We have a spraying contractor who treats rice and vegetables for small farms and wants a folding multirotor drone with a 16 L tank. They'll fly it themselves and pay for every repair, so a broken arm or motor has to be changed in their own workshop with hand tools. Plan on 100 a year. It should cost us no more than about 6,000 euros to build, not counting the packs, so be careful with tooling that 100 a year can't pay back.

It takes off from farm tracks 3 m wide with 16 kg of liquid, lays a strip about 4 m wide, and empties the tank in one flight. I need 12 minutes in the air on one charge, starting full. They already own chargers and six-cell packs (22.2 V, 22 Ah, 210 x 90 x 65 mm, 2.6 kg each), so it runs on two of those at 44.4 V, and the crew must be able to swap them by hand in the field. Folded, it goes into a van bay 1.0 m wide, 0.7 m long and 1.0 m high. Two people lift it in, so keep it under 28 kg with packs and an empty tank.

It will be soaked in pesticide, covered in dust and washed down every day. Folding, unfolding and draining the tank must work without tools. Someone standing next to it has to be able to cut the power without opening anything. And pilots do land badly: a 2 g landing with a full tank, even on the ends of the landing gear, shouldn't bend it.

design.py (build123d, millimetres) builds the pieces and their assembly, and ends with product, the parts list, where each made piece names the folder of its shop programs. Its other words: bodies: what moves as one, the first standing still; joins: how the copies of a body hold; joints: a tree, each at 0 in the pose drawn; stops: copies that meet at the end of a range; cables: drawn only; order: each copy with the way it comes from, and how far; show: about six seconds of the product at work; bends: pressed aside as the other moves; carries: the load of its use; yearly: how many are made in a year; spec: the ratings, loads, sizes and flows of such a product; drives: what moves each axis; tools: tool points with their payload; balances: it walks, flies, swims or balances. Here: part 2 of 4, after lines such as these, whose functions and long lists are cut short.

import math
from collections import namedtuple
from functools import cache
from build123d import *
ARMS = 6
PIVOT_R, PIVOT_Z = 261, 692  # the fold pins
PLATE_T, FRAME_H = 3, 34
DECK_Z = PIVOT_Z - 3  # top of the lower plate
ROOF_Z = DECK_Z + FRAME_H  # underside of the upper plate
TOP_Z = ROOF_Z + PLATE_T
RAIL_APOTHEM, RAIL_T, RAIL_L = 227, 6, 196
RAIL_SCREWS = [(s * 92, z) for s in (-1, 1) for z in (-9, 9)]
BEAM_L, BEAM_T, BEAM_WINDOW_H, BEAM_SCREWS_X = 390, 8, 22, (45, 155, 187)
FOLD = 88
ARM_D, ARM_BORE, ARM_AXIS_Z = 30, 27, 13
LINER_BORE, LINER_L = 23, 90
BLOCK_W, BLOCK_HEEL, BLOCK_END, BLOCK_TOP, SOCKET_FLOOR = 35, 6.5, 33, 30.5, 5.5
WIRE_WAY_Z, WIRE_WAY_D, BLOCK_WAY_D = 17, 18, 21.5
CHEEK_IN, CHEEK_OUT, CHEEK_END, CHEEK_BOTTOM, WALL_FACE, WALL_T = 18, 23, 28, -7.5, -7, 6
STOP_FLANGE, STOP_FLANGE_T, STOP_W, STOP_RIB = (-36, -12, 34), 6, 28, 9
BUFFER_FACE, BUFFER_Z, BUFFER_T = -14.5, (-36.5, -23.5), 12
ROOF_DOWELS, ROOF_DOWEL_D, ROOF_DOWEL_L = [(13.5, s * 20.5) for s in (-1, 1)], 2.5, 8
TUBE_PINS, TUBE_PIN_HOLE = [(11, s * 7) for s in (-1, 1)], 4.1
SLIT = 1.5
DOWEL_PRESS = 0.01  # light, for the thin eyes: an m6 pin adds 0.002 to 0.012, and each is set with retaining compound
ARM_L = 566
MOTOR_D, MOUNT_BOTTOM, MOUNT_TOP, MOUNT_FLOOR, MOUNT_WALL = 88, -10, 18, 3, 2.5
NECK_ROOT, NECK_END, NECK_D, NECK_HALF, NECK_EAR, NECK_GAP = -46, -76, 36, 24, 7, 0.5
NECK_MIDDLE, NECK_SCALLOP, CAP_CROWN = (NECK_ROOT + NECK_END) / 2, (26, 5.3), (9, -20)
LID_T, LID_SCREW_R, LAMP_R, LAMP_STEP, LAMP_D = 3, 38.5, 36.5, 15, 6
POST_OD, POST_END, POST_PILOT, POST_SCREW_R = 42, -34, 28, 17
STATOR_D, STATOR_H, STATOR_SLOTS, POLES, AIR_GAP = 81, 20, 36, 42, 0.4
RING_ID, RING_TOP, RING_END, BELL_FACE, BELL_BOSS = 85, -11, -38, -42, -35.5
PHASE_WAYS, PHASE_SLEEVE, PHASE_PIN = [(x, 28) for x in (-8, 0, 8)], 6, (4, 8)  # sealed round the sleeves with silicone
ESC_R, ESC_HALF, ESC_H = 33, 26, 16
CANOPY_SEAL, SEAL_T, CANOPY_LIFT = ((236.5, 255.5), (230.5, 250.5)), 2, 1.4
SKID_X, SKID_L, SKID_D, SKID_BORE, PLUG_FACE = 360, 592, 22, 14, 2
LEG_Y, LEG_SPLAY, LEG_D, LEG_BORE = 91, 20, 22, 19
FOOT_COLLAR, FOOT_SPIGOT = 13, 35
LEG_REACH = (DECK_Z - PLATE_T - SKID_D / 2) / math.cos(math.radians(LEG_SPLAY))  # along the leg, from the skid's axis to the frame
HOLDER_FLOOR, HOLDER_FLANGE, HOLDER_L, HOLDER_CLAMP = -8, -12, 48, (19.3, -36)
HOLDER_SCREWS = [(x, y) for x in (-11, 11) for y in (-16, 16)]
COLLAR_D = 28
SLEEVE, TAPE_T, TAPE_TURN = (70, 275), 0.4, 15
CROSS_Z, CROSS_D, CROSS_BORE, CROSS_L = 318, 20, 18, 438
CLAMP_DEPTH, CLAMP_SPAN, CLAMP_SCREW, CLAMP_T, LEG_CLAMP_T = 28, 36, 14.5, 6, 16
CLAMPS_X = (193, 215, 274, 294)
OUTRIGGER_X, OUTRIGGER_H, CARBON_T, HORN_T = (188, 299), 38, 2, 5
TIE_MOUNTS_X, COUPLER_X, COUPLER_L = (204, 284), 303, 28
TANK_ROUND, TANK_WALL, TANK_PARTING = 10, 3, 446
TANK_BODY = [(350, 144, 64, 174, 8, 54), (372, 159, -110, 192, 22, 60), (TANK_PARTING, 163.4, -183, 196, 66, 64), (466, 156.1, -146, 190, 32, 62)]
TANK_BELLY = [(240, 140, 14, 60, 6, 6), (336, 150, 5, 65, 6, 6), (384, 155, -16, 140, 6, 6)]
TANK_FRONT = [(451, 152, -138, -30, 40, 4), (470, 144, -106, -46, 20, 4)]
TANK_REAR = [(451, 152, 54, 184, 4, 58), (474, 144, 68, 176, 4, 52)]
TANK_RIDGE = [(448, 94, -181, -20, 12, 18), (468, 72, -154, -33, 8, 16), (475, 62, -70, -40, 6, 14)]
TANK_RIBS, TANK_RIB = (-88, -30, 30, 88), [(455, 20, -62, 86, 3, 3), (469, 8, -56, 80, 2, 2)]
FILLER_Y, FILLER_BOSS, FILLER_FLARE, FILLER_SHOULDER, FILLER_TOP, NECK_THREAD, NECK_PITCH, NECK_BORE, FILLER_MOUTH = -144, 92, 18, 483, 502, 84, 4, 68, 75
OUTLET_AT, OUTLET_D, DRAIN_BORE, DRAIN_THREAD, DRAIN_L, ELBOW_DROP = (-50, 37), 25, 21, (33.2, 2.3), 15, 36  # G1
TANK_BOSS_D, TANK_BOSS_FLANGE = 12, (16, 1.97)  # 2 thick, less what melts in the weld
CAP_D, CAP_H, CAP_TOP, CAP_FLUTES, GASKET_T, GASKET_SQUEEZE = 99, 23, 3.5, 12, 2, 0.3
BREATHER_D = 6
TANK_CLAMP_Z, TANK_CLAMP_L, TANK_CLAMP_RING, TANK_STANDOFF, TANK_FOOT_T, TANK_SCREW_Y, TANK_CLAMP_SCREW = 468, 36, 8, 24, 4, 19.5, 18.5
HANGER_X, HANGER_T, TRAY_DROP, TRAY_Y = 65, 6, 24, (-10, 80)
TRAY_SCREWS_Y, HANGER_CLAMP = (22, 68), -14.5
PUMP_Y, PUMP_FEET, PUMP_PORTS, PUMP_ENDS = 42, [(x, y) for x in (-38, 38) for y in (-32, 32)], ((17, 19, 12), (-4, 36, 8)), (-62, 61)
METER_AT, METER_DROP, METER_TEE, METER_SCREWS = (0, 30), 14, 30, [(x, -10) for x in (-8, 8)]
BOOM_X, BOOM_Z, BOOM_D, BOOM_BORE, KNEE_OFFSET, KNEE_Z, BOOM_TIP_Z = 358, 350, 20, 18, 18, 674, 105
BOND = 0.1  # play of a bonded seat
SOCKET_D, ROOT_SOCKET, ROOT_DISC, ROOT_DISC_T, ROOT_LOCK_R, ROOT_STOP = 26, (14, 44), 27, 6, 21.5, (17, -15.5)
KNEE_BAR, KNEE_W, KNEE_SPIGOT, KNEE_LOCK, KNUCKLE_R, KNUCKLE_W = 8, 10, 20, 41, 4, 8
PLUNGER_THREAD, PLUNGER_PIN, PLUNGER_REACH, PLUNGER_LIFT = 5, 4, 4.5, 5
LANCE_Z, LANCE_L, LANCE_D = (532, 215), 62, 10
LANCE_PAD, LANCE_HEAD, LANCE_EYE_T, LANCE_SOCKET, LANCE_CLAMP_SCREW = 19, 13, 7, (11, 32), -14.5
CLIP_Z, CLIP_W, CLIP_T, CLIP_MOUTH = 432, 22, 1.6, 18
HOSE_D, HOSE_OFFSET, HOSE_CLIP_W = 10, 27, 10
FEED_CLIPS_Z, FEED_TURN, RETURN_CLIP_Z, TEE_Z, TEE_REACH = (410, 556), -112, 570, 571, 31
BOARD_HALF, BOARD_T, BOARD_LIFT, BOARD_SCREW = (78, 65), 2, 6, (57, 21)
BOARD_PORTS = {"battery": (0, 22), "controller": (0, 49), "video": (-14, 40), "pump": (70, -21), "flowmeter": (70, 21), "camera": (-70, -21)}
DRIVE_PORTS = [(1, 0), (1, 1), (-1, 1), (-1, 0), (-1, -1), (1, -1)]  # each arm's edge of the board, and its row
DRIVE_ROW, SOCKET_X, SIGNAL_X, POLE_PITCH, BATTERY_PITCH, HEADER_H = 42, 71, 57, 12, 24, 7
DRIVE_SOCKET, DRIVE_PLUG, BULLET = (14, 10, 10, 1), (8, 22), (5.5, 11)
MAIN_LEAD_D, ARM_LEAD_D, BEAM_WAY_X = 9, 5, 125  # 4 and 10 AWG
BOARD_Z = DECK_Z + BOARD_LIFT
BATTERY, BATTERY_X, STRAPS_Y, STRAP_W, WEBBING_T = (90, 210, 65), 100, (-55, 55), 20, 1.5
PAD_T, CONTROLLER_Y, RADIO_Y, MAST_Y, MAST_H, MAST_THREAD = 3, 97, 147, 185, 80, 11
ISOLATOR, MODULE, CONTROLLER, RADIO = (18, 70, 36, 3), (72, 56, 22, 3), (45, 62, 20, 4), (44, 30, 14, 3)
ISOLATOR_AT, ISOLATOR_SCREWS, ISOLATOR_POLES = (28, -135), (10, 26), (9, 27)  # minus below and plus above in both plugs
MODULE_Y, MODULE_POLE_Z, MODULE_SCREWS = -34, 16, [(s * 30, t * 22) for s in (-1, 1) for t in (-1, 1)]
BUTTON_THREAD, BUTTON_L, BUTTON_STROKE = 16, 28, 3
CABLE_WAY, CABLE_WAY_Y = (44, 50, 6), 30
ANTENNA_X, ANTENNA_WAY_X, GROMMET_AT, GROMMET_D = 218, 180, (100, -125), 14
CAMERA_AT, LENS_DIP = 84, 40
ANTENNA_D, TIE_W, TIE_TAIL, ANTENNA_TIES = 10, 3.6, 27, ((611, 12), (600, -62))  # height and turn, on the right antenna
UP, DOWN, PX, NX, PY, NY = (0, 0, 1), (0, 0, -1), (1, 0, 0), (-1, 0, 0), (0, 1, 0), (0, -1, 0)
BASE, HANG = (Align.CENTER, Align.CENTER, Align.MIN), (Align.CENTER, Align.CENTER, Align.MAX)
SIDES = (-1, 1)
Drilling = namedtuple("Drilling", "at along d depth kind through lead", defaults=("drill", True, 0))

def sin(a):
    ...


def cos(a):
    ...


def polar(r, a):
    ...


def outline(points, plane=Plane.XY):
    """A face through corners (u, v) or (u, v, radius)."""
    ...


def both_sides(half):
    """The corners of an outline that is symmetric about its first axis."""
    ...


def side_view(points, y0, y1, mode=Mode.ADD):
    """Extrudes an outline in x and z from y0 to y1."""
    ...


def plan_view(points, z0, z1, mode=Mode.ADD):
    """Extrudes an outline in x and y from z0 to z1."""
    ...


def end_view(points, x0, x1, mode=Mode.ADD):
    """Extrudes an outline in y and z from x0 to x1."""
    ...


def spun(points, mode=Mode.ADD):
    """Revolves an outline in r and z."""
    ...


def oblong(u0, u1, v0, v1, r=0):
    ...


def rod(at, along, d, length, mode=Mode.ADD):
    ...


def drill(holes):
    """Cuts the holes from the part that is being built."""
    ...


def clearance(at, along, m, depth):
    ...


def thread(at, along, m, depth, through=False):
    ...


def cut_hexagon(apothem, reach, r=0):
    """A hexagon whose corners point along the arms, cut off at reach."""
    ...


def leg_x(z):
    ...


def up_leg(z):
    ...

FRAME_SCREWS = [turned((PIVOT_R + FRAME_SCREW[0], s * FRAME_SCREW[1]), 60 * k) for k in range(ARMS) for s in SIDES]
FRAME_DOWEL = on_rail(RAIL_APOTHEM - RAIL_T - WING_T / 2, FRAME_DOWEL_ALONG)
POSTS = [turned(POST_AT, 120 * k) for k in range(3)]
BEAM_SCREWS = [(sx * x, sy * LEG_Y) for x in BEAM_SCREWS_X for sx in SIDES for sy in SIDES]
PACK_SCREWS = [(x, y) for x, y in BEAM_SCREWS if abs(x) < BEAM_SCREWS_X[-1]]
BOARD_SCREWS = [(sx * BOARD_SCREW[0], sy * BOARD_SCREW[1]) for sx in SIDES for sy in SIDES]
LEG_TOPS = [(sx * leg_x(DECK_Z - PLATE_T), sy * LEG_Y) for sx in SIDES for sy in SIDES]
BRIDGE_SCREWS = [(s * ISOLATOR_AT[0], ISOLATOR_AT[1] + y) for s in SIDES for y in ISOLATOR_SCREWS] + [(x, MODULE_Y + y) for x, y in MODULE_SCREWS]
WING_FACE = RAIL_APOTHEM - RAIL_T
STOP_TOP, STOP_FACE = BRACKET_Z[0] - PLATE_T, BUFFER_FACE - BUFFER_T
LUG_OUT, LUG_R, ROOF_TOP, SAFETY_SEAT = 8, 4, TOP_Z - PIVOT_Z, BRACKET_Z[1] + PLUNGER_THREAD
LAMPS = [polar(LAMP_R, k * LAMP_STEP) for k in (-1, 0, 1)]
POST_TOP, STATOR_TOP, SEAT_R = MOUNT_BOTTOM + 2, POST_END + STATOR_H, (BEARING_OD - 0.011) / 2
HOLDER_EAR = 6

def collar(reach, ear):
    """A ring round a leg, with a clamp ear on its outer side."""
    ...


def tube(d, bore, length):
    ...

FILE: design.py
def clamp_holes(d, thick):
    return [Drilling((0, 0, thick / 2), DOWN, d + 0.05, thick, "bore", True, 0.4)] + [clearance((s * CLAMP_SCREW, CLAMP_DEPTH / 2, 0), NY, 3, CLAMP_DEPTH) for s in SIDES]


def slit_clamp(d, thick):
    """Stands between two plates, whose screws draw its slit shut."""
    with BuildPart() as clamp:
        plan_view(oblong(-CLAMP_SPAN / 2, CLAMP_SPAN / 2, -CLAMP_DEPTH / 2, CLAMP_DEPTH / 2, 1), -thick / 2, thick / 2)
        plan_view(oblong(0, CLAMP_SPAN, -SLIT / 2, SLIT / 2), -thick / 2, thick / 2, Mode.SUBTRACT)
        drill(clamp_holes(d, thick))
    return clamp.part


@cache
def make_tube_clamp():
    return slit_clamp(CROSS_D, CLAMP_T)


@cache
def make_leg_clamp():
    return slit_clamp(LEG_D, LEG_CLAMP_T)


def plate_screws(clamps):
    """Where the clamps' screws pass a plate: x, and height over the cross tube."""
    return [(x, s * CLAMP_SCREW) for x in clamps for s in SIDES] + [(leg_x(CROSS_Z) + s * CLAMP_SCREW * cos(LEG_SPLAY), s * CLAMP_SCREW * sin(LEG_SPLAY)) for s in SIDES]


OUTRIGGER_HOLES = [clearance((*p, CARBON_T), DOWN, 3, CARBON_T) for p in plate_screws(CLAMPS_X)]
GUSSET_HOLES = [clearance((*p, PLATE_T), DOWN, 3, PLATE_T) for p in plate_screws(CLAMPS_X[1:2])]


@cache
def make_outrigger_plate():
    with BuildPart() as plate:
        plan_view(oblong(*OUTRIGGER_X, -OUTRIGGER_H / 2, OUTRIGGER_H / 2, 2), 0, CARBON_T)
        drill(OUTRIGGER_HOLES)
    return plate.part


@cache
def make_gusset_plate():
    with BuildPart() as plate:
        plan_view([(CLAMPS_X[1] - 5, -OUTRIGGER_H / 2, 2), (274, -OUTRIGGER_H / 2, 4), (264, OUTRIGGER_H / 2, 4), (CLAMPS_X[1] - 5, OUTRIGGER_H / 2, 2)], 0, PLATE_T)
        drill(GUSSET_HOLES)
    return plate.part


# ======================================================================== tank
def tank_lobe(rows, skin, x=0):
    """A faceted core with a rounded skin over it."""
    with BuildPart() as lobe:
        loft([outline([(x + s * u, v) for s in SIDES for u, v in ((w - cr, y1), (w, y1 - cr), (w, y0 + cf), (w - cf, y0))[::s]], Plane.XY.offset(z)) for z, w, y0, y1, cf, cr in rows], ruled=True)
        offset(amount=skin, kind=Kind.ARC)
    return lobe.part


@cache
def tank_body(inset):
    """The tank as a solid, inset from its outside."""
    skin = TANK_ROUND - inset
    with BuildPart() as body:
        add([tank_lobe(rows, skin) for rows in (TANK_BODY, TANK_FRONT, TANK_REAR, TANK_RIDGE, TANK_BELLY)] + [tank_lobe(TANK_RIB, skin, x) for x in TANK_RIBS])
        for z, less in ((TANK_PARTING + 1, inset), (FILLER_SHOULDER - 2.5 - inset / 2, inset), (FILLER_SHOULDER - inset, 2.5 + inset / 2)):
            flare = FILLER_FLARE * (FILLER_SHOULDER - z) / (FILLER_SHOULDER - TANK_PARTING)
            with BuildSketch(Plane((0, FILLER_Y + 0.95 * flare, z), PY, UP)):
                Circle(FILLER_BOSS / 2 + flare - less)
        loft(ruled=True)
    return body.part


def tank_boss(sx, sy, t, out=0):
    """Where a threaded boss sits in the tank's side, or a point out from there, and the way in."""
    reach = TANK_STANDOFF + TANK_BOSS_FLANGE[1] - out
    return (sx * (leg_x(TANK_CLAMP_Z) - reach * cos(LEG_SPLAY)), sy * LEG_Y + t * TANK_SCREW_Y, TANK_CLAMP_Z - reach * sin(LEG_SPLAY)), (-sx * cos(LEG_SPLAY), 0, -sin(LEG_SPLAY))


TANK_FLOOR = TANK_BELLY[0][0] - TANK_ROUND
TANK_HOLES = [Drilling(*tank_boss(sx, sy, t, 1), TANK_BOSS_D + 0.05, TANK_WALL + 3) for sx in SIDES for sy in SIDES for t in SIDES] + [Drilling((*OUTLET_AT, TANK_FLOOR), UP, OUTLET_D, TANK_WALL + 2)]


@cache
def make_tank():
    with BuildPart() as tank:
        add(tank_body(0))
        add(tank_body(TANK_WALL), mode=Mode.SUBTRACT)
        rod((0, FILLER_Y, FILLER_SHOULDER), DOWN, FILLER_MOUTH, 2 * TANK_WALL, Mode.SUBTRACT)
        drill(TANK_HOLES)
    return tank.part


NECK_H, NECK_SPIGOT = FILLER_TOP - FILLER_SHOULDER, (FILLER_MOUTH - 0.2) / 2
FILLER_NECK = [(NECK_BORE / 2, -6), (NECK_SPIGOT - 1, -6), (NECK_SPIGOT, -5), (NECK_SPIGOT, 0), (NECK_THREAD / 2, 0), (NECK_THREAD / 2, NECK_H - 2.5), (NECK_THREAD / 2 - 2.5, NECK_H), (NECK_BORE / 2, NECK_H)]


@cache
def make_filler_neck():
    """Spin welded into the tank's mouth"""
    with BuildPart() as neck:
        spun(FILLER_NECK)
    return neck.part


CAP_FLOOR = CAP_H - CAP_TOP
FILLER_CAP = [(NECK_THREAD / 2 + 1, 0), (CAP_D / 2, 0), (CAP_D / 2, CAP_H - 2), (CAP_D / 2 - 2, CAP_H), (0, CAP_H), (0, CAP_FLOOR), (NECK_THREAD / 2, CAP_FLOOR), (NECK_THREAD / 2, 1)]
CAP_VENT = [Drilling((0, 0, CAP_H), DOWN, BREATHER_D, CAP_TOP)]


@cache
def make_filler_cap():
    with BuildPart() as cap:
        spun(FILLER_CAP)
        with PolarLocations(CAP_D / 2 + 13.5, CAP_FLUTES, 15):
            Cylinder(16, CAP_H, align=BASE, mode=Mode.SUBTRACT)
        with BuildSketch(Plane.XY.offset(CAP_H)) as panels:
            Circle(CAP_D / 2 - 9)
            Circle(12, mode=Mode.SUBTRACT)
            with PolarLocations(CAP_D / 4, 3, 90):
                Rectangle(CAP_D / 2, 7, mode=Mode.SUBTRACT)
            fillet([v for v in panels.vertices() if abs(v.Y) > 0.01], 3.2)
        extrude(amount=-1, mode=Mode.SUBTRACT)
        drill(CAP_VENT)
    return cap.part


@cache
def make_cap_gasket():
    """Springs into the cap's thread relief"""
    return tube(NECK_THREAD + 0.2, NECK_BORE - 2, GASKET_T)


TANK_CLAMP_RINGS = [s * (TANK_CLAMP_L - TANK_CLAMP_RING) / 2 for s in SIDES]
TANK_CLAMP_EAR = 6
TANK_CLAMP_HOLES = ([Drilling((0, 0, TANK_CLAMP_L / 2), DOWN, LEG_D + 0.05, TANK_CLAMP_L, "bore", True, 0.4)] + [clearance((-TANK_STANDOFF, s * TANK_SCREW_Y, 0), PX, 5, TANK_FOOT_T) for s in SIDES]
                    + [h for z in TANK_CLAMP_RINGS for h in (clearance((TANK_CLAMP_SCREW, TANK_CLAMP_EAR, z), NY, 3, TANK_CLAMP_EAR), thread((TANK_CLAMP_SCREW, 0, z), NY, 3, TANK_CLAMP_EAR, True))])


@cache
def make_tank_clamp():
    """Two slit rings on a foot that is screwed to the tank."""
    foot, wide = TANK_FOOT_T - TANK_STANDOFF, TANK_SCREW_Y + 6
    with BuildPart() as clamp:
        plan_view(both_sides([(-TANK_STANDOFF, wide), (foot, wide), (foot, COLLAR_D / 2 - 3, 3.2), (-8.66, COLLAR_D / 2 - 3)]), -TANK_CLAMP_L / 2, TANK_CLAMP_L / 2)
        extrude(Pos(0, 0, -TANK_CLAMP_L / 2) * collar(22.5, TANK_CLAMP_EAR), TANK_CLAMP_L, dir=UP)
        side_view(oblong(-5, 30, TANK_CLAMP_RING - TANK_CLAMP_L / 2, TANK_CLAMP_L / 2 - TANK_CLAMP_RING), -wide, wide, Mode.SUBTRACT)
        side_view(oblong(0, 30, -TANK_CLAMP_L, TANK_CLAMP_L), -SLIT / 2, SLIT / 2, Mode.SUBTRACT)
        drill(TANK_CLAMP_HOLES)
    return clamp.part


HANGER_FOOT = 8
HANGER_HOLES = ([Drilling((HANGER_T / 2, 0, 0), NX, CROSS_D + 0.05, HANGER_T, "bore", True, 0.4)] + [thread((0, y, -TRAY_DROP), UP, 3, HANGER_FOOT, True) for y in TRAY_SCREWS_Y]
                + [clearance((0, HANGER_CLAMP, 7), DOWN, 3, 7), thread((0, HANGER_CLAMP, 0), DOWN, 3, 8)])


@cache
def make_tray_hanger():
    with BuildPart() as hanger:
        end_view([(-18.5, -13, 2), (TRAY_Y[0], -TRAY_DROP, 2), (TRAY_Y[1] - 5, -TRAY_DROP), (TRAY_Y[1] - 5, HANGER_FOOT - TRAY_DROP, 2), (15, HANGER_FOOT - TRAY_DROP, 3.2), (15, 26, 8), (-10.5, 26, 8), (-10.5, 7, 1.6), (-18.5, 7, 1)], -HANGER_T / 2, HANGER_T / 2)
        end_view(oblong(-20, 0, -SLIT / 2, SLIT / 2), -HANGER_T, HANGER_T, Mode.SUBTRACT)
        drill(HANGER_HOLES)
    return hanger.part


METER_SEATS = [(METER_AT[0] + x, METER_AT[1] + y) for x, y in METER_SCREWS]
TRAY_HOLES = ([clearance((*p, CARBON_T), DOWN, 3, CARBON_T) for p in [(s * HANGER_X, y) for s in SIDES for y in TRAY_SCREWS_Y] + METER_SEATS]
              + [clearance((x, PUMP_Y + y, CARBON_T), DOWN, 4, CARBON_T) for x, y in PUMP_FEET])


@cache
def make_pump_tray():
    with BuildPart() as tray:
        plan_view(oblong(-HANGER_X - 5, HANGER_X + 5, *TRAY_Y, 3), 0, CARBON_T)
        drill(TRAY_HOLES)
    return tray.part


# ======================================================================== spray booms
ROOT_LOCK = polar(ROOT_LOCK_R, 135)
HORN_PIVOT = (BOOM_X, BOOM_Z - CROSS_Z)


def on_horn(p):
    return HORN_PIVOT[0] + p[0], HORN_PIVOT[1] + p[1]


HORN_HOLES = ([thread((*p, HORN_T), DOWN, 3, HORN_T, True) for p in plate_screws(CLAMPS_X)] + [thread((*HORN_PIVOT, HORN_T), DOWN, 6, HORN_T, True)]
              + [thread((*on_horn(ROOT_LOCK), HORN_T), DOWN, 8, HORN_T, True), Drilling((*on_horn(ROOT_STOP), HORN_T), DOWN, 5 - DOWEL_PRESS, HORN_T, "ream")])


@cache
def make_boom_horn():
    """The outrigger's rear plate, which rises to the boom's root."""
    half = OUTRIGGER_H / 2
    with BuildPart() as horn:
        plan_view([(OUTRIGGER_X[0], -half, 2), (OUTRIGGER_X[1] + 4, -half, 10), (*on_horn((24, -22)), 6), (*on_horn((24, 2)), 10), (*on_horn((-13, 36)), 10), (OUTRIGGER_X[1], half, 6), (OUTRIGGER_X[0], half, 2)], 0, HORN_T)
        drill(HORN_HOLES)
    return horn.part


ROOT_HOLES = ([Drilling((0, 0, ROOT_SOCKET[1]), DOWN, BOOM_D + BOND, ROOT_SOCKET[1] - ROOT_SOCKET[0], "bore", False, 0.5), Drilling((0, SOCKET_D / 2, 0), NY, 6.1, SOCKET_D, "ream", True, 0.3)]
              + [Drilling((ROOT_LOCK[0], SOCKET_D / 2, s * ROOT_LOCK[1]), NY, PLUNGER_PIN + 0.1, ROOT_DISC_T, "ream", True, 0.3) for s in SIDES])


def boom_root(holes):
    """The plunger drops into its disc upright and level; the disc's edge and the socket's side meet the stop pin."""
    r, stop = SOCKET_D / 2, ROOT_STOP[0] - 2.5
    with BuildPart() as root:
        side_view([(-r, -r, r), (r, -r, r), (r, ROOT_SOCKET[1]), (-r, ROOT_SOCKET[1])], -r, r)
        side_view([(0, ROOT_DISC + 3), (-r, ROOT_DISC + 3), (-r, ROOT_DISC, 3), (-ROOT_DISC, 12, 12), (-ROOT_DISC, -ROOT_DISC + 4, 12), (stop, -ROOT_DISC + 4, 4), (stop, -8), (r, -6), (r, 0), (0, 0)], r - ROOT_DISC_T, r)
        drill(holes)
    return root.part


@cache
def make_boom_root_right():
    return boom_root(ROOT_HOLES)


@cache
def make_boom_root_left():
    with BuildPart() as root:
        add(make_boom_root_right())
        mirror(about=Plane.YZ, mode=Mode.REPLACE)
    return root.part


KNEE_FORK = KNEE_W / 2 + 0.2
KNEE_OUT = KNEE_FORK + PLUNGER_THREAD
KNEE_FOOT, SPIGOT_R, SPIGOT_LEAD = -KNEE_BAR - KNEE_SPIGOT, (BOOM_BORE - BOND) / 2, 0.8
KNEE_BORE = Drilling((0, 0, KNEE_FOOT), UP, 13.5, KNEE_SPIGOT, "drill", False)
KNEE_BASE_HOLES = [KNEE_BORE._replace(at=(-KNEE_OFFSET, 0, KNEE_FOOT)), Drilling((0, KNEE_OUT, 0), NY, 4 - DOWEL_PRESS, 2 * KNEE_OUT, "ream", True, 0.3),
                   thread((-KNEE_LOCK, KNEE_OUT, KNEE_BAR / 2), NY, 8, 2 * KNEE_OUT, True)]
KNEE_LEAF_HOLES = [KNEE_BORE._replace(at=(KNEE_OFFSET, 0, KNEE_FOOT)), Drilling((0, KNUCKLE_W / 2, 0), NY, 4.1, KNUCKLE_W, "ream", True, 0.3),
                   Drilling((KNEE_LOCK, KNEE_W / 2, -KNEE_BAR / 2), NY, PLUNGER_PIN + 0.1, KNEE_W, "ream", True, 0.3)]


def knee_plug(x):
    """A collar, and under it the spigot that is bonded into a boom tube"""
    profile = [(0, 0), (SOCKET_D / 2, 0), (SOCKET_D / 2, -KNEE_BAR), (SPIGOT_R, -KNEE_BAR), (SPIGOT_R, KNEE_FOOT + SPIGOT_LEAD), (SPIGOT_R - SPIGOT_LEAD, KNEE_FOOT), (0, KNEE_FOOT)]
    add(Pos(x, 0) * Solid.revolve(outline(profile, Plane.XZ), 360, Axis.Z))


@cache
def make_knee_base():
    """About the knee pin. Opened, the leaf lies on its top, and the plunger in its fork locks it."""
    out, r = KNEE_OUT, KNUCKLE_R
    with BuildPart() as base:
        knee_plug(-KNEE_OFFSET)
        plan_view(oblong(-KNEE_LOCK - 7, -r, -out, out), -r, 0)
        side_view([(-r - 2, -r), (r, -r, r), (r, r, r), (-r, r, 2), (-r, 0), (-r - 2, 0)], -out, out)
        side_view([(-KNEE_LOCK - 7, 0), (-KNEE_LOCK + 7, 0), (-KNEE_LOCK + 7, KNEE_BAR / 2 + 7, 7), (-KNEE_LOCK - 7, KNEE_BAR / 2 + 7, 7)], -out, out)
        side_view(oblong(-KNEE_LOCK - 7, -KNEE_LOCK + 7, 0, 12), -KNEE_FORK, KNEE_FORK, Mode.SUBTRACT)
        plan_view(both_sides([(-r - 1, KNUCKLE_W / 2 + 0.1, 1.6), (r, KNUCKLE_W / 2 + 0.1)]), -r, r, Mode.SUBTRACT)
        drill(KNEE_BASE_HOLES)
    return base.part


@cache
def make_knee_leaf():
    r, collar_edge = KNUCKLE_R - 0.5, KNEE_OFFSET - SOCKET_D / 2
    with BuildPart() as leaf:
        knee_plug(KNEE_OFFSET)
        plan_view(oblong(KNEE_OFFSET, KNEE_LOCK + 4.5, -KNEE_W / 2, KNEE_W / 2), -KNEE_BAR, 0)
        side_view([(-r, -r / 2, r - 0.2), (collar_edge, -KNEE_BAR), (collar_edge + 2, -KNEE_BAR), (collar_edge + 2, 0), (r, 0), (r, r, r), (-r, r, r)], -KNUCKLE_W / 2, KNUCKLE_W / 2)
        drill(KNEE_LEAF_HOLES)
    return leaf.part


LANCE_LEDGE = -LANCE_HEAD / 2
LANCE_CLAMP_Z = (LANCE_LEDGE - 4, 7)
LANCE_CLAMP_HOLES = [Drilling((0, 0, LANCE_CLAMP_Z[0]), UP, BOOM_D + 0.05, LANCE_CLAMP_Z[1] - LANCE_CLAMP_Z[0], "bore", True, 0.4), thread((0, LANCE_PAD, 0), NY, 4, LANCE_PAD - BOOM_D / 2 + 0.4, True),
                     clearance((SOCKET_D / 2, LANCE_CLAMP_SCREW, -2), NX, 3, SOCKET_D / 2), thread((0, LANCE_CLAMP_SCREW, -2), NX, 3, SOCKET_D / 2, True)]


@cache
def make_lance_clamp():
    """Its ledge stops the lance both folded and lowered."""
    r = SOCKET_D / 2
    with BuildPart() as clamp:
        plan_view([(-r, -19, 1), (r, -19, 1), (r, 9, 4), (7, 15, 4), (7, LANCE_PAD), (-7, LANCE_PAD), (-7, 15, 4), (-r, 9, 4)], *LANCE_CLAMP_Z)
        plan_view(oblong(-7, 7, LANCE_PAD, LANCE_PAD + 8), LANCE_CLAMP_Z[0], LANCE_LEDGE)
        plan_view(oblong(-SLIT / 2, SLIT / 2, -20, 0), *LANCE_CLAMP_Z, Mode.SUBTRACT)
        drill(LANCE_CLAMP_HOLES)
    return clamp.part


LANCE_HEAD_HOLES = [Drilling((0, LANCE_EYE_T / 2, 0), NY, 4.2, LANCE_EYE_T, "drill", True, 0.3), Drilling((0, 0, LANCE_SOCKET[1]), DOWN, LANCE_D + BOND, LANCE_SOCKET[1] - LANCE_SOCKET[0] - 3, "bore", False, 0.3)]


@cache
def make_lance_head():
    r = LANCE_HEAD / 2
    with BuildPart() as head:
        side_view([(-r, -r, r), (r, -r), (r, LANCE_SOCKET[0]), (-r, LANCE_SOCKET[0])], -LANCE_EYE_T / 2, LANCE_EYE_T / 2)
        plan_view(oblong(-r, r, -r, r), *LANCE_SOCKET)
        drill(LANCE_HEAD_HOLES)
    return head.part


@cache
def make_boom_clip():
    """Bonded to the inner tube; the outer tube snaps into its jaws."""
    r, far = BOOM_D / 2, 2 * KNEE_OFFSET
    with BuildPart() as clip:
        with BuildSketch() as plan:
            with Locations((0, 0), (far, 0)):
                Circle(r + CLIP_T)
            with Locations((far / 2, 0)):
                Rectangle(far, CLIP_T)
            fillet([v for v in plan.vertices() if abs(abs(v.Y) - CLIP_T / 2) < 0.01], 3.3)
            Circle(r + BOND, mode=Mode.SUBTRACT)
            with Locations((far, 0)):
                Circle(r, mode=Mode.SUBTRACT)
            add(outline(both_sides([(far, CLIP_MOUTH / 2), (far + 4.2, CLIP_MOUTH / 2), (far + 12, CLIP_MOUTH / 2 + 4)])), mode=Mode.SUBTRACT)
        extrude(amount=CLIP_W)
    return clip.part


# ======================================================================== bought parts
CAP_HEADS = {2.5: (4.5, 2), 3: (5.5, 2.5), 4: (7, 3), 5: (8.5, 4), 6: (10, 5)}  # ISO 4762: head, key
BUTTON_HEADS = {3: (5.7, 1.65, 2), 4: (7.6, 2.2, 2.5), 5: (9.5, 2.75, 3)}  # ISO 7380: head, height, key
SLEEVE_L = round(up_leg(SLEEVE[1]) - up_leg(SLEEVE[0]))
LOCK_NUTS = {3: (5.5, 2.4, 4), 6: (10, 5.2, 7)}  # ISO 10511: flats, hexagon, height


def hexagon(flats, z0, z1, mode=Mode.ADD):
    plan_view([polar(flats / 2 / cos(30), 60 * k) for k in range(6)], z0, z1, mode)


def shank(m, length):
    return [(0, -length), (0.38 * m, -length), (m / 2, 0.12 * m - length), (m / 2, 0)]


@cache
def make_screw(m, length):
    head, key = CAP_HEADS[m]
    with BuildPart() as screw:
        spun([*shank(m, length), (head / 2, 0), (head / 2, 0.9 * m), (head / 2 - 0.08 * m, m), (0, m)])
        hexagon(key, 0.45 * m, m, Mode.SUBTRACT)
    return screw.part


@cache
def make_button(m, length):
    head, high, key = BUTTON_HEADS[m]
    with BuildPart() as screw:
        spun([*shank(m, length), (head / 2, 0), (head / 2, 0.2 * high), (0.33 * head, high, 0.3 * head), (0, high)])
        hexagon(key, 0.35 * high, high, Mode.SUBTRACT)
    return screw.part


@cache
def make_set_screw(m, length):
    with BuildPart() as screw:
        spun([*shank(m, length), (0, 0)])
        hexagon(m / 2, -0.4 * m, 0, Mode.SUBTRACT)
    return screw.part


@cache
def make_nut(m):
    flats, high, _ = LOCK_NUTS[m]
    with BuildPart() as nut:
        hexagon(flats, 0, high)
        Cylinder(m / 2, high, align=BASE, mode=Mode.SUBTRACT)
    return nut.part


@cache
def make_insert():
    with BuildPart() as insert:
        spun(oblong(2, 2.5, -8, 0))
    return insert.part


@cache
def make_lock_nut(m):
    flats, hex_h, high = LOCK_NUTS[m]
    with BuildPart() as nut:
        hexagon(flats, 0, hex_h)
        Cylinder(0.47 * flats, high, align=BASE)
        Cylinder(m / 2, high, align=BASE, mode=Mode.SUBTRACT)
    return nut.part


@cache
def make_dowel(d, length):
    with BuildPart() as pin:
        spun([(0, 0), (0.4 * d, 0), (d / 2, d / 10), (d / 2, length - d / 10), (0.4 * d, length), (0, length)])
    return pin.part


@cache
def make_ring(d, bore, length):
    """Washers, spacers, sleeves, bearing rings and carbon tubes."""
    return tube(d, bore, length)


def arm_tube(d, bore, length, holes=()):
    """In the arm's frame; all its holes are drilled in one jig."""
    with BuildPart() as part:
        rod((SOCKET_FLOOR, 0, ARM_AXIS_Z), PX, d, length)
        rod((SOCKET_FLOOR, 0, ARM_AXIS_Z), PX, bore, length, Mode.SUBTRACT)
        drill([*(Drilling((*p, BLOCK_TOP), DOWN, TUBE_PIN_HOLE, 11) for p in TUBE_PINS), *holes])
    return part.part


ARM_TUBE_L = ARM_L + NECK_ROOT - SOCKET_FLOOR


@cache
def make_arm_tube():
    return arm_tube(ARM_D, ARM_BORE, ARM_TUBE_L, [Drilling((ARM_L + NECK_MIDDLE, 0, ARM_AXIS_Z), DOWN, TUBE_PIN_HOLE, ARM_D)])


@cache
def make_arm_liner():
    """Doubles the tube's wall in and beyond the socket"""
    return arm_tube(ARM_BORE - BOND, LINER_BORE, LINER_L)


@cache
def make_marker_tape():
    with BuildPart() as tape:
        add(tube(LEG_D + 2 * TAPE_T, LEG_D, SLEEVE_L))
        split(bisect_by=Plane.YZ)
    return tape.part


@cache
def make_grommet(d, wall):
    r = d / 2
    with BuildPart() as grommet:
        spun([(r - 2, -2), (r - 0.5, -2), (r + 0.8, 0), (r, 0), (r, wall), (r + 1.3, wall), (r + 1.3, wall + 1.5, 1), (r - 2, wall + 1.5)])
    return grommet.part


@cache
def make_edge_trim():
    """Lines the cable way of the upper plate"""
    w, h, r = CABLE_WAY
    with BuildPart() as trim:
        for grow, z0, z1, mode in ((2, -1.2, 0, Mode.ADD), (0, 0, PLATE_T, Mode.ADD), (2, PLATE_T, PLATE_T + 1.2, Mode.ADD), (-1.2, -1.2, PLATE_T + 1.2, Mode.SUBTRACT)):
            plan_view(oblong(-w / 2 - grow, w / 2 + grow, -h / 2 - grow, h / 2 + grow, r + grow), z0, z1, mode)
    return trim.part


@cache
def make_fold_buffer():
    with BuildPart() as buffer:
        side_view(oblong(STOP_FACE, BUFFER_FACE, *BUFFER_Z), -STOP_W / 2, STOP_W / 2)
    return buffer.part


@cache
def make_canopy_seal():
    """On the upper plate, squeezed by the canopy's rim"""
    with BuildPart() as seal:
        for edge, mode in zip(CANOPY_SEAL, (Mode.ADD, Mode.SUBTRACT)):
            plan_view(cut_hexagon(*edge), 0, SEAL_T, mode)
    return seal.part


@cache
def make_breather():
    """Lets air in as the tank empties, and no liquid out"""
    r = BREATHER_D / 2
    with BuildPart() as valve:
        spun([(1.5, 1), (r + 2, 1, 0.5), (r + 2, 0), (r, 0), (r, -CAP_TOP), (r + 0.8, -CAP_TOP), (r - 0.5, -CAP_TOP - 2), (1, -12), (0.3, -12), (1.5, -CAP_TOP - 2)])
    return valve.part


@cache
def make_stator():
    """Wound, with 36 slots"""
    r = STATOR_D / 2
    with BuildPart() as stator:
        spun(oblong(POST_OD / 2 + 0.02, r, 0, STATOR_H))
        with PolarLocations(r, STATOR_SLOTS):
            Box(3, 1.6, STATOR_H, align=BASE, mode=Mode.SUBTRACT)
        spun(oblong(25, r - 2, -2.5, STATOR_H + 2.5, 2))
    return stator.part


@cache
def make_magnet_ring():
    """42 poles"""
    with BuildPart() as ring:
        spun(oblong(STATOR_D / 2 + AIR_GAP, RING_ID / 2 - 0.02, 0, STATOR_H))
        with PolarLocations(STATOR_D / 2 + AIR_GAP, POLES):
            Box(2, 0.8, STATOR_H, align=BASE, mode=Mode.SUBTRACT)
    return ring.part


@cache
def make_phase_plug():
    """Potted on the winding's head: its pins rise through the mount's floor, and the lid brings the controller down on them"""
    (x, y), head = PHASE_WAYS[-1], STATOR_TOP + 2.5
    with BuildPart() as plug:
        plan_view(oblong(-x - 4, x + 4, y - 4, y + 4, 3), head, MOUNT_BOTTOM - 0.3)
        with Locations([(*p, head) for p in PHASE_WAYS]):
            Cylinder(PHASE_SLEEVE / 2, MOUNT_TOP - ESC_H - head - 0.3, align=BASE)
            Cylinder(PHASE_PIN[0] / 2, MOUNT_TOP - ESC_H - head + PHASE_PIN[1], align=BASE)
    return plug.part


@cache
def make_speed_controller():
    """Potted, with three phase sockets in its underside"""
    with BuildPart() as esc:
        Cylinder(ESC_R, ESC_H, align=HANG)
        Box(2 * ESC_HALF, 2 * ESC_R, ESC_H, align=HANG, mode=Mode.INTERSECT)
        drill([Drilling((*p, -ESC_H), UP, PHASE_PIN[0], PHASE_PIN[1] + 1, lead=0.6) for p in PHASE_WAYS])
    return esc.part


@cache
def make_lamp():
    with BuildPart() as lamp:
        plan_view(oblong(ESC_HALF, LAMP_R + 3.2, -12, 12, 2), -1.6, 0)
        with Locations(LAMPS):
            Cylinder(LAMP_D / 2, LID_T + 0.3, align=BASE)
    return lamp.part

@cache
def make_camera():
    """With its saddle, and the tie that holds it under a tube along x."""
    with BuildPart() as camera:
        with Locations((0, 8, -46)):
            Box(56, 36, 50)
        fillet(camera.edges(), 8)
        end_view(oblong(-8, 10, -22, -ARM_D / 2 + 3), -24, 24)
        rod((18, 0, 0), PX, ARM_D + 2.4, 4)
        rod((-30, 0, 0), PX, ARM_D, 60, Mode.SUBTRACT)
        rod((-27, 8, -55), NX, 20, 5)
        rod((19, 10, -62), (*polar(cos(LENS_DIP), 30), -sin(LENS_DIP)), 16, 14)  # the lens looks ahead and down, under the rotor
    return camera.part


@cache
def make_antenna():
    with BuildPart() as antenna:
        spun([(0, 12), (3, 12), (3, 0), (6.5, 0), (6.5, -24), (ANTENNA_D / 2, -28), (ANTENNA_D / 2, -110), (3, -210, 2), (0, -212)])
    return antenna.part


@cache
def make_cable_tie():
    r = ANTENNA_D / 2
    with BuildPart() as tie:
        spun(oblong(r, r + 1, -TIE_W / 2, TIE_W / 2))
        plan_view(oblong(r + 0.3, r + 5, -2.5, 2.5, 0.6), -3, 3)
        plan_view(oblong(r + 4, TIE_TAIL, -0.6, 0.6), -TIE_W / 2, TIE_W / 2)
    return tie.part


@cache
def make_tank_boss():
    """Of the tank's own plastic round a blind insert; spin welded by its flange and shank"""
    r, (flange, high) = TANK_BOSS_D / 2, TANK_BOSS_FLANGE
    with BuildPart() as boss:
        spun([(0, -13), (r - 1, -13), (r, -12), (r, 0), (flange / 2, 0), (flange / 2, high), (2.5, high), (2.5, -10), (0, -10)])
    return boss.part


@cache
def make_drain_neck():
    """Spin welded into the sump"""
    r = DRAIN_THREAD[0] / 2
    with BuildPart() as neck:
        spun([(DRAIN_BORE / 2, -DRAIN_L), (r - 1, -DRAIN_L), (r, 1 - DRAIN_L), (r, -3), (20, -3), (20, 0), (OUTLET_D / 2, 0), (OUTLET_D / 2, TANK_WALL), (DRAIN_BORE / 2, TANK_WALL)])
    return neck.part


@cache
def make_strainer():
    """Unscrews by hand from below to be cleaned, once the tank is empty; its cock shuts off the hose, which drains the tank when it is pulled off the pump"""
    r = DRAIN_THREAD[0] / 2
    with BuildPart() as strainer:
        spun([(0, -ELBOW_DROP - 8), (9, -ELBOW_DROP - 8), (9, -DRAIN_L - 4), (20, -DRAIN_L - 4), (20, -5), (r, -5), (r, -DRAIN_L), (10, -DRAIN_L), (10, 30), (0, 30)])
        rod((0, 0, -ELBOW_DROP), NY, 12, 22)
        rod((0, 0, -ELBOW_DROP + 10), PX, 8, 13)
        end_view(oblong(-3, 3, -ELBOW_DROP - 8, -ELBOW_DROP + 14, 2), 13, 16)  # the cock's handle, drawn open and as one with the body
        rod((0, 0, -DRAIN_L), UP, 17, DRAIN_L + 28, Mode.SUBTRACT)
        rod((0, 0, -ELBOW_DROP), UP, 9, ELBOW_DROP, Mode.SUBTRACT)
        rod((0, 0, -ELBOW_DROP), NY, 8, 22, Mode.SUBTRACT)
        for angle in (0, 90):  # windows, whose mesh is left out
            with Locations((0, 0, TANK_WALL)):
                Box(22, 9, 22, rotation=(0, 0, angle), align=BASE, mode=Mode.SUBTRACT)
    return strainer.part


@cache
def make_pump():
    """Head to the left, motor to the right"""
    with BuildPart() as pump:
        for x, y in PUMP_FEET[1::2]:
            plan_view(oblong(x - 6, x + 6, -y - 6, y + 6, 4), 0, 9)
        end_view(oblong(-27, 27, 3, 52, 8), PUMP_ENDS[0] + 14, -10)
        rod((-10, 0, 27), PX, 46, PUMP_ENDS[1] + 10)
        for y, z, d in PUMP_PORTS:
            rod((PUMP_ENDS[0], y, z), PX, d, 14)
        drill([Drilling((*p, 0), UP, 4, 8) for p in PUMP_FEET])
    return pump.part


@cache
def make_flowmeter():
    """With a push-in tee on its outlet"""
    with BuildPart() as meter:
        Cylinder(17, METER_DROP + 9, align=HANG)
        rod((0, 0, -METER_DROP), NX, 8, 30)
        rod((0, 0, -METER_DROP), PY, HOSE_D, METER_TEE)
        rod((-20, METER_TEE, -METER_DROP), PX, HOSE_D + 4, 40)
        drill([Drilling((*p, 0), DOWN, 3, 7.5) for p in METER_SCREWS])
    return meter.part


@cache
def make_tie_mount():
    """A square pad on its corner, with the tie round the hose."""
    with BuildPart() as mount:
        plan_view([polar(17.5, 90 * k) for k in range(4)], 0, 2)
        rod((-2, 0, 2.4 + HOSE_D / 2), PX, HOSE_D + 3, 4)
        rod((-2, 0, 2.4 + HOSE_D / 2), PX, HOSE_D + 0.4, 4, Mode.SUBTRACT)
    return mount.part


@cache
def make_hose_clip():
    with BuildPart() as clip:
        with BuildSketch(Plane.XY.offset(-HOSE_CLIP_W / 2)):
            add(outline(oblong(-BOOM_D / 2 - 6, HOSE_OFFSET, -3, 3)))
            for x, d in ((0, BOOM_D), (HOSE_OFFSET, HOSE_D + 0.2)):
                with Locations((x, 0)):
                    Circle(d / 2 + 2)
                    Circle(d / 2, mode=Mode.SUBTRACT)
        extrude(amount=HOSE_CLIP_W)
        rod((-BOOM_D / 2 - 3.8, 0, 0), PY, 4, 5)  # its clamp screw's head
    return clip.part


@cache
def make_hose_coupler():
    """Parts a boom's hose from the frame's."""
    r = HOSE_D / 2
    with BuildPart() as coupler:
        spun([(r, 0), (r + 2.5, 0), (r + 2.5, 6), (r + 1, 6), (r + 1, COUPLER_L - 6), (r + 2.5, COUPLER_L - 6), (r + 2.5, COUPLER_L), (r, COUPLER_L)])
    return coupler.part


TEE_BRANCH = -12


@cache
def make_hose_tee():
    with BuildPart() as tee:
        rod((0, 0, -TEE_REACH - 6), UP, HOSE_D + 0.2, 2 * TEE_REACH + 12)
        for z in (TEE_BRANCH - 8, 4):
            rod((0, 0, z), UP, 16, 16)
        rod((0, 0, TEE_BRANCH), NY, 12, 16)
    return tee.part


NOZZLE_INLET = (15, 0, -6)


@cache
def make_nozzle():
    with BuildPart() as nozzle:
        spun([(LANCE_D / 2, -10), (6.5, -10), (6.5, 1), (8, 1), (8, 18), (5, 18), (3, 22), (0, 22), (0, 0), (LANCE_D / 2, 0)])
        rod((0, 0, 8), PX, HOSE_D, NOZZLE_INLET[0])
        rod(NOZZLE_INLET, UP, HOSE_D + 3, 21)
    return nozzle.part


@cache
def make_plunger_body(m, flats, high):
    with BuildPart() as body:
        hexagon(flats, 0, high)
        Cylinder(m / 2, PLUNGER_THREAD, align=HANG)
        Cylinder(PLUNGER_PIN / 2 + 0.03, 2 * PLUNGER_THREAD, mode=Mode.SUBTRACT)
    return body.part


def plunger_pin(reach):
    tip = -PLUNGER_THREAD - reach
    return [(0, tip), (PLUNGER_PIN / 2 - 0.4, tip), (PLUNGER_PIN / 2, tip + 0.4)]


@cache
def make_plunger_knob():
    with BuildPart() as knob:
        spun([*plunger_pin(PLUNGER_REACH), (PLUNGER_PIN / 2, 4), (5, 4), (5, 6), (9, 7.5, 1.5), (9, 12, 2.5), (0, 12)])
    return knob.part


@cache
def make_safety_pin():
    """The rising block lifts it, and it springs into its hole as the arm comes home."""
    with BuildPart() as pin:
        spun([*plunger_pin(PLUNGER_LIFT), (PLUNGER_PIN / 2, 2.5), (2.6, 2.5), (2.6, 14, 0.8), (0, 14)])
    return pin.part


@cache
def make_stop_switch():
    with BuildPart() as switch:
        spun([(0, -BUTTON_L), (BUTTON_THREAD / 2 - 1, -BUTTON_L), (BUTTON_THREAD / 2 - 1, -14), (BUTTON_THREAD / 2, -14), (BUTTON_THREAD / 2, 0), (10, 0), (10, 8), (5.1, 8), (5.1, 0), (0, 0)])
    return switch.part


@cache
def make_stop_button():
    with BuildPart() as button:
        spun([(0, BUTTON_STROKE), (5, BUTTON_STROKE), (5, 8 + BUTTON_STROKE), (14.5, 8 + BUTTON_STROKE), (14.5, 20, 5), (0, 20)])
    return button.part


@cache
def make_thumb_screw(length):
    with BuildPart() as screw:
        spun([*shank(4, length), (4.5, 0), (4.5, 5), (9, 6, 1), (9, 11, 2), (0, 11)])
    return screw.part


@cache
def make_case(x, y, z, r):
    """Batteries, pads, plugs and avionics."""
    with BuildPart() as case:
        plan_view(oblong(-x / 2, x / 2, -y / 2, y / 2, r), 0, z)
    return case.part


@cache
def make_battery_plug():
    """A pack's plug in its socket, on edge"""
    with BuildPart() as plug:
        add(make_case(*ISOLATOR))
        drill([Drilling((0, y, 0), UP, 3, 6.5) for y in ISOLATOR_SCREWS])
    return plug.part


@cache
def make_power_module():
    """Main switch with pre-charge, current sensor and the avionics' first supply"""
    with BuildPart() as module:
        add(make_case(*MODULE))
        drill([Drilling((*p, 0), UP, 3, 6.5) for p in MODULE_SCREWS])
    return module.part


@cache
def make_drive_socket():
    """One pole, soldered to the board"""
    with BuildPart() as socket:
        add(make_case(*DRIVE_SOCKET))
        drill([Drilling((DRIVE_SOCKET[0] / 2, 0, DRIVE_SOCKET[2] / 2), NX, BULLET[0], BULLET[1] + 1, lead=0.5)])
    return socket.part


@cache
def make_drive_plug():
    """Slim enough to pass the grommets; plus and minus are keyed apart, and drawn alike"""
    (d, length), (pin, reach) = DRIVE_PLUG, BULLET
    with BuildPart() as plug:
        spun([*shank(pin, reach), (d / 2, 0), (d / 2, length - 4), (ARM_LEAD_D / 2 + 0.5, length), (0, length)])
    return plug.part


@cache
def make_strap():
    x, z = BATTERY[0] / 2, BATTERY[2]
    with BuildPart() as strap:
        side_view(oblong(-x - 0.2 - WEBBING_T, x + 0.2 + WEBBING_T, -PLATE_T - WEBBING_T, z + WEBBING_T, WEBBING_T), -STRAP_W / 2, STRAP_W / 2)
        side_view(oblong(-x - 0.2, x + 0.2, -PLATE_T, z), -STRAP_W / 2, STRAP_W / 2, Mode.SUBTRACT)
    return strap.part


@cache
def make_gnss():
    """The receiver and compass on their mast"""
    with BuildPart() as gnss:
        spun([(2, 0), (10, 0), (10, MAST_THREAD + 1), (3, MAST_THREAD + 3), (3, MAST_H), (30, MAST_H), (30, MAST_H + 15, 8), (0, MAST_H + 15), (0, MAST_THREAD), (2, MAST_THREAD)])
    return gnss.part


def drive_pole(k, s):
    """Where a socket of arm k stands on the board: plus (1) to the left of minus (-1), looking outward."""
    side, row = DRIVE_PORTS[k]
    return side * SOCKET_X, row * DRIVE_ROW + side * s * POLE_PITCH / 2


LEAD_HOLE, SOCKET_HOLE = 7.5, 4.2
BOARD_HOLES = ([Drilling((*p, BOARD_T), DOWN, 3.2, BOARD_T) for p in BOARD_SCREWS] + [Drilling((s * BATTERY_PITCH / 2, BOARD_PORTS["battery"][1], BOARD_T), DOWN, LEAD_HOLE, BOARD_T) for s in SIDES]
               + [Drilling((*drive_pole(k, s), BOARD_T), DOWN, SOCKET_HOLE, BOARD_T) for k in range(ARMS) for s in SIDES])
BOARD_CORNERS = [p[:2] for p in oblong(-BOARD_HALF[0], BOARD_HALF[0], -BOARD_HALF[1], BOARD_HALF[1])]


@cache
def make_power_board():
    """Shares the batteries' current among the drives, and steps it down; conformally coated"""
    with BuildPart() as board:
        plan_view(BOARD_CORNERS, 0, BOARD_T)
        drill(BOARD_HOLES)
    return board.part


# ======================================================================== where everything goes
PLACES, BODIES = {}, {"frame": []}
JOINS, JOINTS, STOPS, DRIVES, BENDS, CABLES, ORDER = [], [], [], [], [], [], []
WORLD = Location()


def point(frame, p):
    return [round(v, 3) for v in (frame * Pos(*p)).position]


def way(frame, v):
    return [round(c, 5) for c in ((frame * Pos(*v)).position - frame.position).normalized()]


def facing(p, axis):
    return Plane(p, z_dir=axis).location


def put(piece, place, body="frame"):
    """Places a copy, and gives its name."""
    PLACES.setdefault(piece, []).append(place)
    BODIES.setdefault(body, []).append(name := f"{piece}-{len(PLACES[piece])}")
    return name


def step(steps, copies, frame, out, travel):
    """The next step of an order of assembly: the copies come from out."""
    steps.append({"put": [copies] if isinstance(copies, str) else copies, "from": way(frame, out), "travel": travel})


def fit(steps, piece, frame, out, travel, body="frame", place=WORLD):
    """Places a copy in a frame and fits it from out."""
    step(steps, name := put(piece, frame * place, body), frame, out, travel)
    return name


def fasten(steps, piece, frame, seats, out, body="frame", travel=30):
    """Places screws, pins, washers or nuts whose axes point to out, and fits them."""
    step(steps, names := [put(piece, frame * facing(p, out), body) for p in seats], frame, out, travel)
    return names


def built_aside(steps, name, inner, frame, out, travel):
    steps.append({"group": name, "steps": inner})
    step(steps, "@" + name, frame, out, travel)


def join(how, first, *others):
    JOINS.extend([first, other, how] for other in others)


def joint(name, on, moves, frame, at, axis, kind="hinge", stops=(), **words):
    JOINTS.append({"name": name, "type": kind, "on": on, "moves": moves, "at": point(frame, at), "axis": way(frame, axis), **words})
    STOPS.extend({"joint": name, "at": end, "between": pair} for end, pair in zip(words.get("range", ()), stops))


def cable(d, finish, *through):
    """through: (body, frame, point, way)."""
    CABLES.append({"d": d, "finish": finish, "through": [[body, point(frame, p), way(frame, v)] for body, frame, p, v in through]})


def fixed(p, v):
    return "frame", WORLD, p, v


HINGES = [Rot(0, 0, 60 * k) * Pos(PIVOT_R, 0, PIVOT_Z) for k in range(ARMS)]
FOLDED = [hinge * Rot(0, FOLD, 0) for hinge in HINGES]
MOTORS = [arm * Pos(ARM_L, 0, ARM_AXIS_Z) for arm in FOLDED]
LEGS = {(sx, sy): Pos(sx * SKID_X, sy * LEG_Y, SKID_D / 2) * Rot(0, 0, 90 - 90 * sx) * Rot(0, -LEG_SPLAY, 0) for sx in SIDES for sy in SIDES}
TRAY = Pos(0, -LEG_Y, CROSS_Z - TRAY_DROP)
LEG_TUBE_L = round(LEG_REACH + HOLDER_FLOOR - FOOT_COLLAR, 1)
BOOM_TOP = KNEE_Z - KNEE_BAR
INNER_BOOM_L, OUTER_BOOM_L, STUB_L = BOOM_TOP - BOOM_Z - ROOT_SOCKET[0], BOOM_TOP - BOOM_TIP_Z, CLAMPS_X[3] - CLAMPS_X[2] + CLAMP_T


def socket_place(k, s):
    return Pos(*drive_pole(k, s), BOARD_Z + BOARD_T) * Rot(0, 0, 90 - 90 * DRIVE_PORTS[k][0])


def build_stop_button(steps, rail):
    """In the rear rail, outside the canopy"""
    face = rail * Pos(0, 0, RAIL_T)
    step(steps, pair := [put("Stop switch", face), put("Stop button", face, "stop button")], face, UP, 35)
    fasten(steps, "Stop switch nut", rail, [(0, 0, 0)], DOWN)
    joint("stop button", "frame", "stop button", face, (0, 0, 0), DOWN, "slide", range=[0, BUTTON_STROKE], holds_by=pair)


def build_frame():
    under = DECK_Z - PLATE_T
    ORDER.append({"put": [put("Lower plate", Pos(0, 0, under))]})
    step(ORDER, [put("Grommet", Pos(s * GROMMET_AT[0], GROMMET_AT[1], under)) for s in SIDES], WORLD, UP, 10)
    for n, hinge in enumerate(HINGES, 1):
        steps = [{"put": [bracket := put("Hinge bracket", hinge)]}]
        join("press", bracket, *fasten(steps, "Dowel 5x40", hinge, [(FRAME_DOWEL[0], s * FRAME_DOWEL[1], STOP_TOP) for s in SIDES], UP, travel=45))
        join("press", bracket, *fasten(steps, "Dowel 2.5x8", hinge, [(*p, ROOF_TOP - ROOF_DOWEL_L) for p in ROOF_DOWELS], UP))
        fasten(steps, "Wire grommet", hinge, [(WALL_FACE - WALL_T, 0, WIRE_WAY_Z)], PX, travel=12)
        built_aside(ORDER, f"bracket {n}", steps, hinge, UP, 50)
        fit(ORDER, "Fold stop", hinge, DOWN, 20)
    fasten(ORDER, "Screw M4x16", WORLD, [(*p, under - STOP_FLANGE_T) for p in FRAME_SCREWS], DOWN)
    for n, hinge in enumerate(HINGES, 1):
        join("glue", f"Fold stop-{n}", fit(ORDER, "Fold buffer", hinge, PX, 10))
    for k in range(ARMS):
        rail, rear = Rot(0, 0, 60 * k) * Pos(0, -WING_FACE, DECK_Z + FRAME_H / 2) * Rot(90, 0, 0), k == ARMS // 2
        fit(ORDER, "Rear rail" if rear else "Truss rail", rail, UP, 40)
        fasten(ORDER, "Button screw M3x14", rail, [(*p, RAIL_T) for p in RAIL_SCREWS], UP)
        if rear:
            build_stop_button(ORDER, rail)
    step(ORDER, [put("Deck beam", Pos(0, s * LEG_Y + BEAM_T / 2, DECK_Z + FRAME_H / 2) * Rot(90, 0, 0)) for s in SIDES], WORLD, UP, 40)
    fasten(ORDER, "Screw M4x12", WORLD, [(*p, under) for p in BEAM_SCREWS], DOWN)
    step(ORDER, [put("Leg holder", leg * Pos(0, 0, LEG_REACH)) for leg in LEGS.values()], WORLD, DOWN, 30)
    fasten(ORDER, "Screw M4x12", WORLD, [(x + u, y + v, DECK_Z) for x, y in LEG_TOPS for u, v in HOLDER_SCREWS], UP)
    for leg in LEGS.values():
        fasten(ORDER, "Screw M4x12", leg * Pos(0, 0, LEG_REACH), [(HOLDER_CLAMP[0], HOLDER_EAR, HOLDER_CLAMP[1])], PY)
    step(ORDER, [put("Antenna", Pos(s * ANTENNA_X, 0, under)) for s in SIDES], WORLD, DOWN, 30)
    fasten(ORDER, "Lock nut M6", WORLD, [(s * ANTENNA_X, 0, DECK_Z) for s in SIDES], UP)
    for z, turn in ANTENNA_TIES:
        ORDER.append({"put": [tie := put("Cable tie", Pos(ANTENNA_X, 0, z) * Rot(0, 0, turn))], "in_place": "tied"})
        join("tie", tie, "Antenna-2")
    fasten(ORDER, "Board spacer", WORLD, [(*p, DECK_Z) for p in BOARD_SCREWS], UP)
    steps = [{"put": [board := put("Power board", Pos(0, 0, BOARD_Z))]}]
    step(steps, sockets := [put("Drive socket", socket_place(k, s)) for k in range(ARMS) for s in SIDES], WORLD, UP, 20)
    join("solder", board, *sockets)
    built_aside(ORDER, "power board", steps, WORLD, UP, 50)
    fasten(ORDER, "Screw M3x16", WORLD, [(*p, BOARD_Z + BOARD_T) for p in BOARD_SCREWS], UP)
    fasten(ORDER, "Lock nut M3", WORLD, [(*p, under) for p in BOARD_SCREWS], DOWN)
    fasten(ORDER, "Canopy post", WORLD, [(*p, DECK_Z) for p in POSTS], UP)
    steps = [{"put": [plate := put("Upper plate", Pos(0, 0, ROOF_Z))]}]
    fit(steps, "Satellite receiver", Pos(0, MAST_Y, TOP_Z), UP, 30)
    fasten(steps, "Screw M4x12", WORLD, [(0, MAST_Y, ROOF_Z)], DOWN)
    step(steps, [put("Power module", Pos(0, MODULE_Y, TOP_Z)), *(put("Battery plug", Pos(s * ISOLATOR_AT[0], ISOLATOR_AT[1], TOP_Z)) for s in SIDES)], WORLD, UP, 20)
    fasten(steps, "Button screw M3x8", WORLD, [(*p, ROOF_Z) for p in BRIDGE_SCREWS], DOWN)
    step(steps, [put("Edge trim", Pos(0, CABLE_WAY_Y, ROOF_Z)), *(put("Grommet", Pos(s * ANTENNA_WAY_X, 0, ROOF_Z)) for s in SIDES)], WORLD, UP, 10)
    built_aside(ORDER, "upper plate", steps, WORLD, UP, 30)
    fasten(ORDER, "Screw M4x12", WORLD, [(*p, TOP_Z) for p in FRAME_SCREWS + BEAM_SCREWS if p not in PACK_SCREWS], UP)
    join("glue", plate, fit(ORDER, "Canopy seal", Pos(0, 0, TOP_Z), UP, 10))


def build_legs():
    """The legs, with their clamps for the tank and the cross tubes, their markers and the skids."""
    for sx in SIDES:
        feet, tubes = [], []
        for sy in SIDES:
            leg = LEGS[sx, sy]
            tubes.append(leg_tube := fit(ORDER, "Leg tube", leg, DOWN, 60, place=Pos(0, 0, FOOT_COLLAR)))
            join("clamp", leg_tube, f"Leg holder-{list(LEGS).index((sx, sy)) + 1}")
            station = leg * Pos(0, 0, up_leg(TANK_CLAMP_Z))
            join("clamp", leg_tube, fit(ORDER, "Tank clamp", station, DOWN, 510))
            fasten(ORDER, "Screw M3x12", station, [(TANK_CLAMP_SCREW, TANK_CLAMP_EAR, z) for z in TANK_CLAMP_RINGS], PY)
            join("clamp", leg_tube, fit(ORDER, "Leg clamp", leg, DOWN, 350, place=Pos(0, 0, up_leg(CROSS_Z))))
            marker = leg * Pos(0, 0, up_leg(SLEEVE[0]))
            if sy < 0:
                join("crimp", leg_tube, fit(ORDER, "Front marker sleeve", marker, DOWN, 300))  # shrunk on with heat
            else:
                join("glue", leg_tube, fit(ORDER, "Rear marker tape", marker * Rot(0, 0, sx * TAPE_TURN), PX, 20))
        steps = [{"put": [skid := put("Skid", facing((sx * SKID_X, -SKID_L / 2, SKID_D / 2), PY))]}]
        for sy, leg_tube in zip(SIDES, tubes):
            join("weld", skid, foot := fit(steps, "Leg foot", LEGS[sx, sy], UP, 20))  # welded and anodised before anything is bonded
            join("glue", foot, leg_tube)
        for sy in SIDES:
            join("glue", skid, *fasten(steps, "Skid plug", WORLD, [(sx * SKID_X, sy * SKID_L / 2, SKID_D / 2)], (0, sy, 0)))
        built_aside(ORDER, f"skid {sx:+}", steps, LEGS[sx, 1], DOWN, 60)


def build_tank():
    steps = [{"put": [tank := put("Tank", WORLD)]}]
    for sx in SIDES:
        seats = [tank_boss(sx, sy, t) for sy in SIDES for t in SIDES]
        join("weld", tank, *fasten(steps, "Tank boss", WORLD, [p for p, _ in seats], tuple(-v for v in seats[0][1])))
    sump = Pos(*OUTLET_AT, TANK_FLOOR)
    join("weld", tank, fit(steps, "Drain neck", sump, DOWN, 20), fit(steps, "Filler neck", Pos(0, FILLER_Y, FILLER_SHOULDER), UP, 20))  # all spin welded
    built_aside(ORDER, "tank", steps, WORLD, DOWN, 520)
    for leg in LEGS.values():
        fasten(ORDER, "Button screw M5x14", leg * Pos(0, 0, up_leg(TANK_CLAMP_Z)), [(TANK_FOOT_T - TANK_STANDOFF, s * TANK_SCREW_Y, 0) for s in SIDES], PX)
    fit(ORDER, "Strainer", sump, DOWN, 50)
    filler = Pos(0, FILLER_Y, FILLER_TOP + GASKET_T - GASKET_SQUEEZE - CAP_FLOOR)
    steps = [{"put": [cap := put("Filler cap", filler, "cap")]}]
    join("press", cap, fit(steps, "Cap gasket", filler, DOWN, 30, "cap", Pos(0, 0, CAP_FLOOR - GASKET_T)))  # sprung in behind the thread
    fit(steps, "Breather", filler, UP, 15, "cap", Pos(0, 0, CAP_H))
    built_aside(ORDER, "filler cap", steps, WORLD, UP, 30)
    joint("filler cap", "frame", "cap", filler, (0, 0, 0), UP, "screw", pitch=NECK_PITCH, range=[0, 1700], comes_out=True)
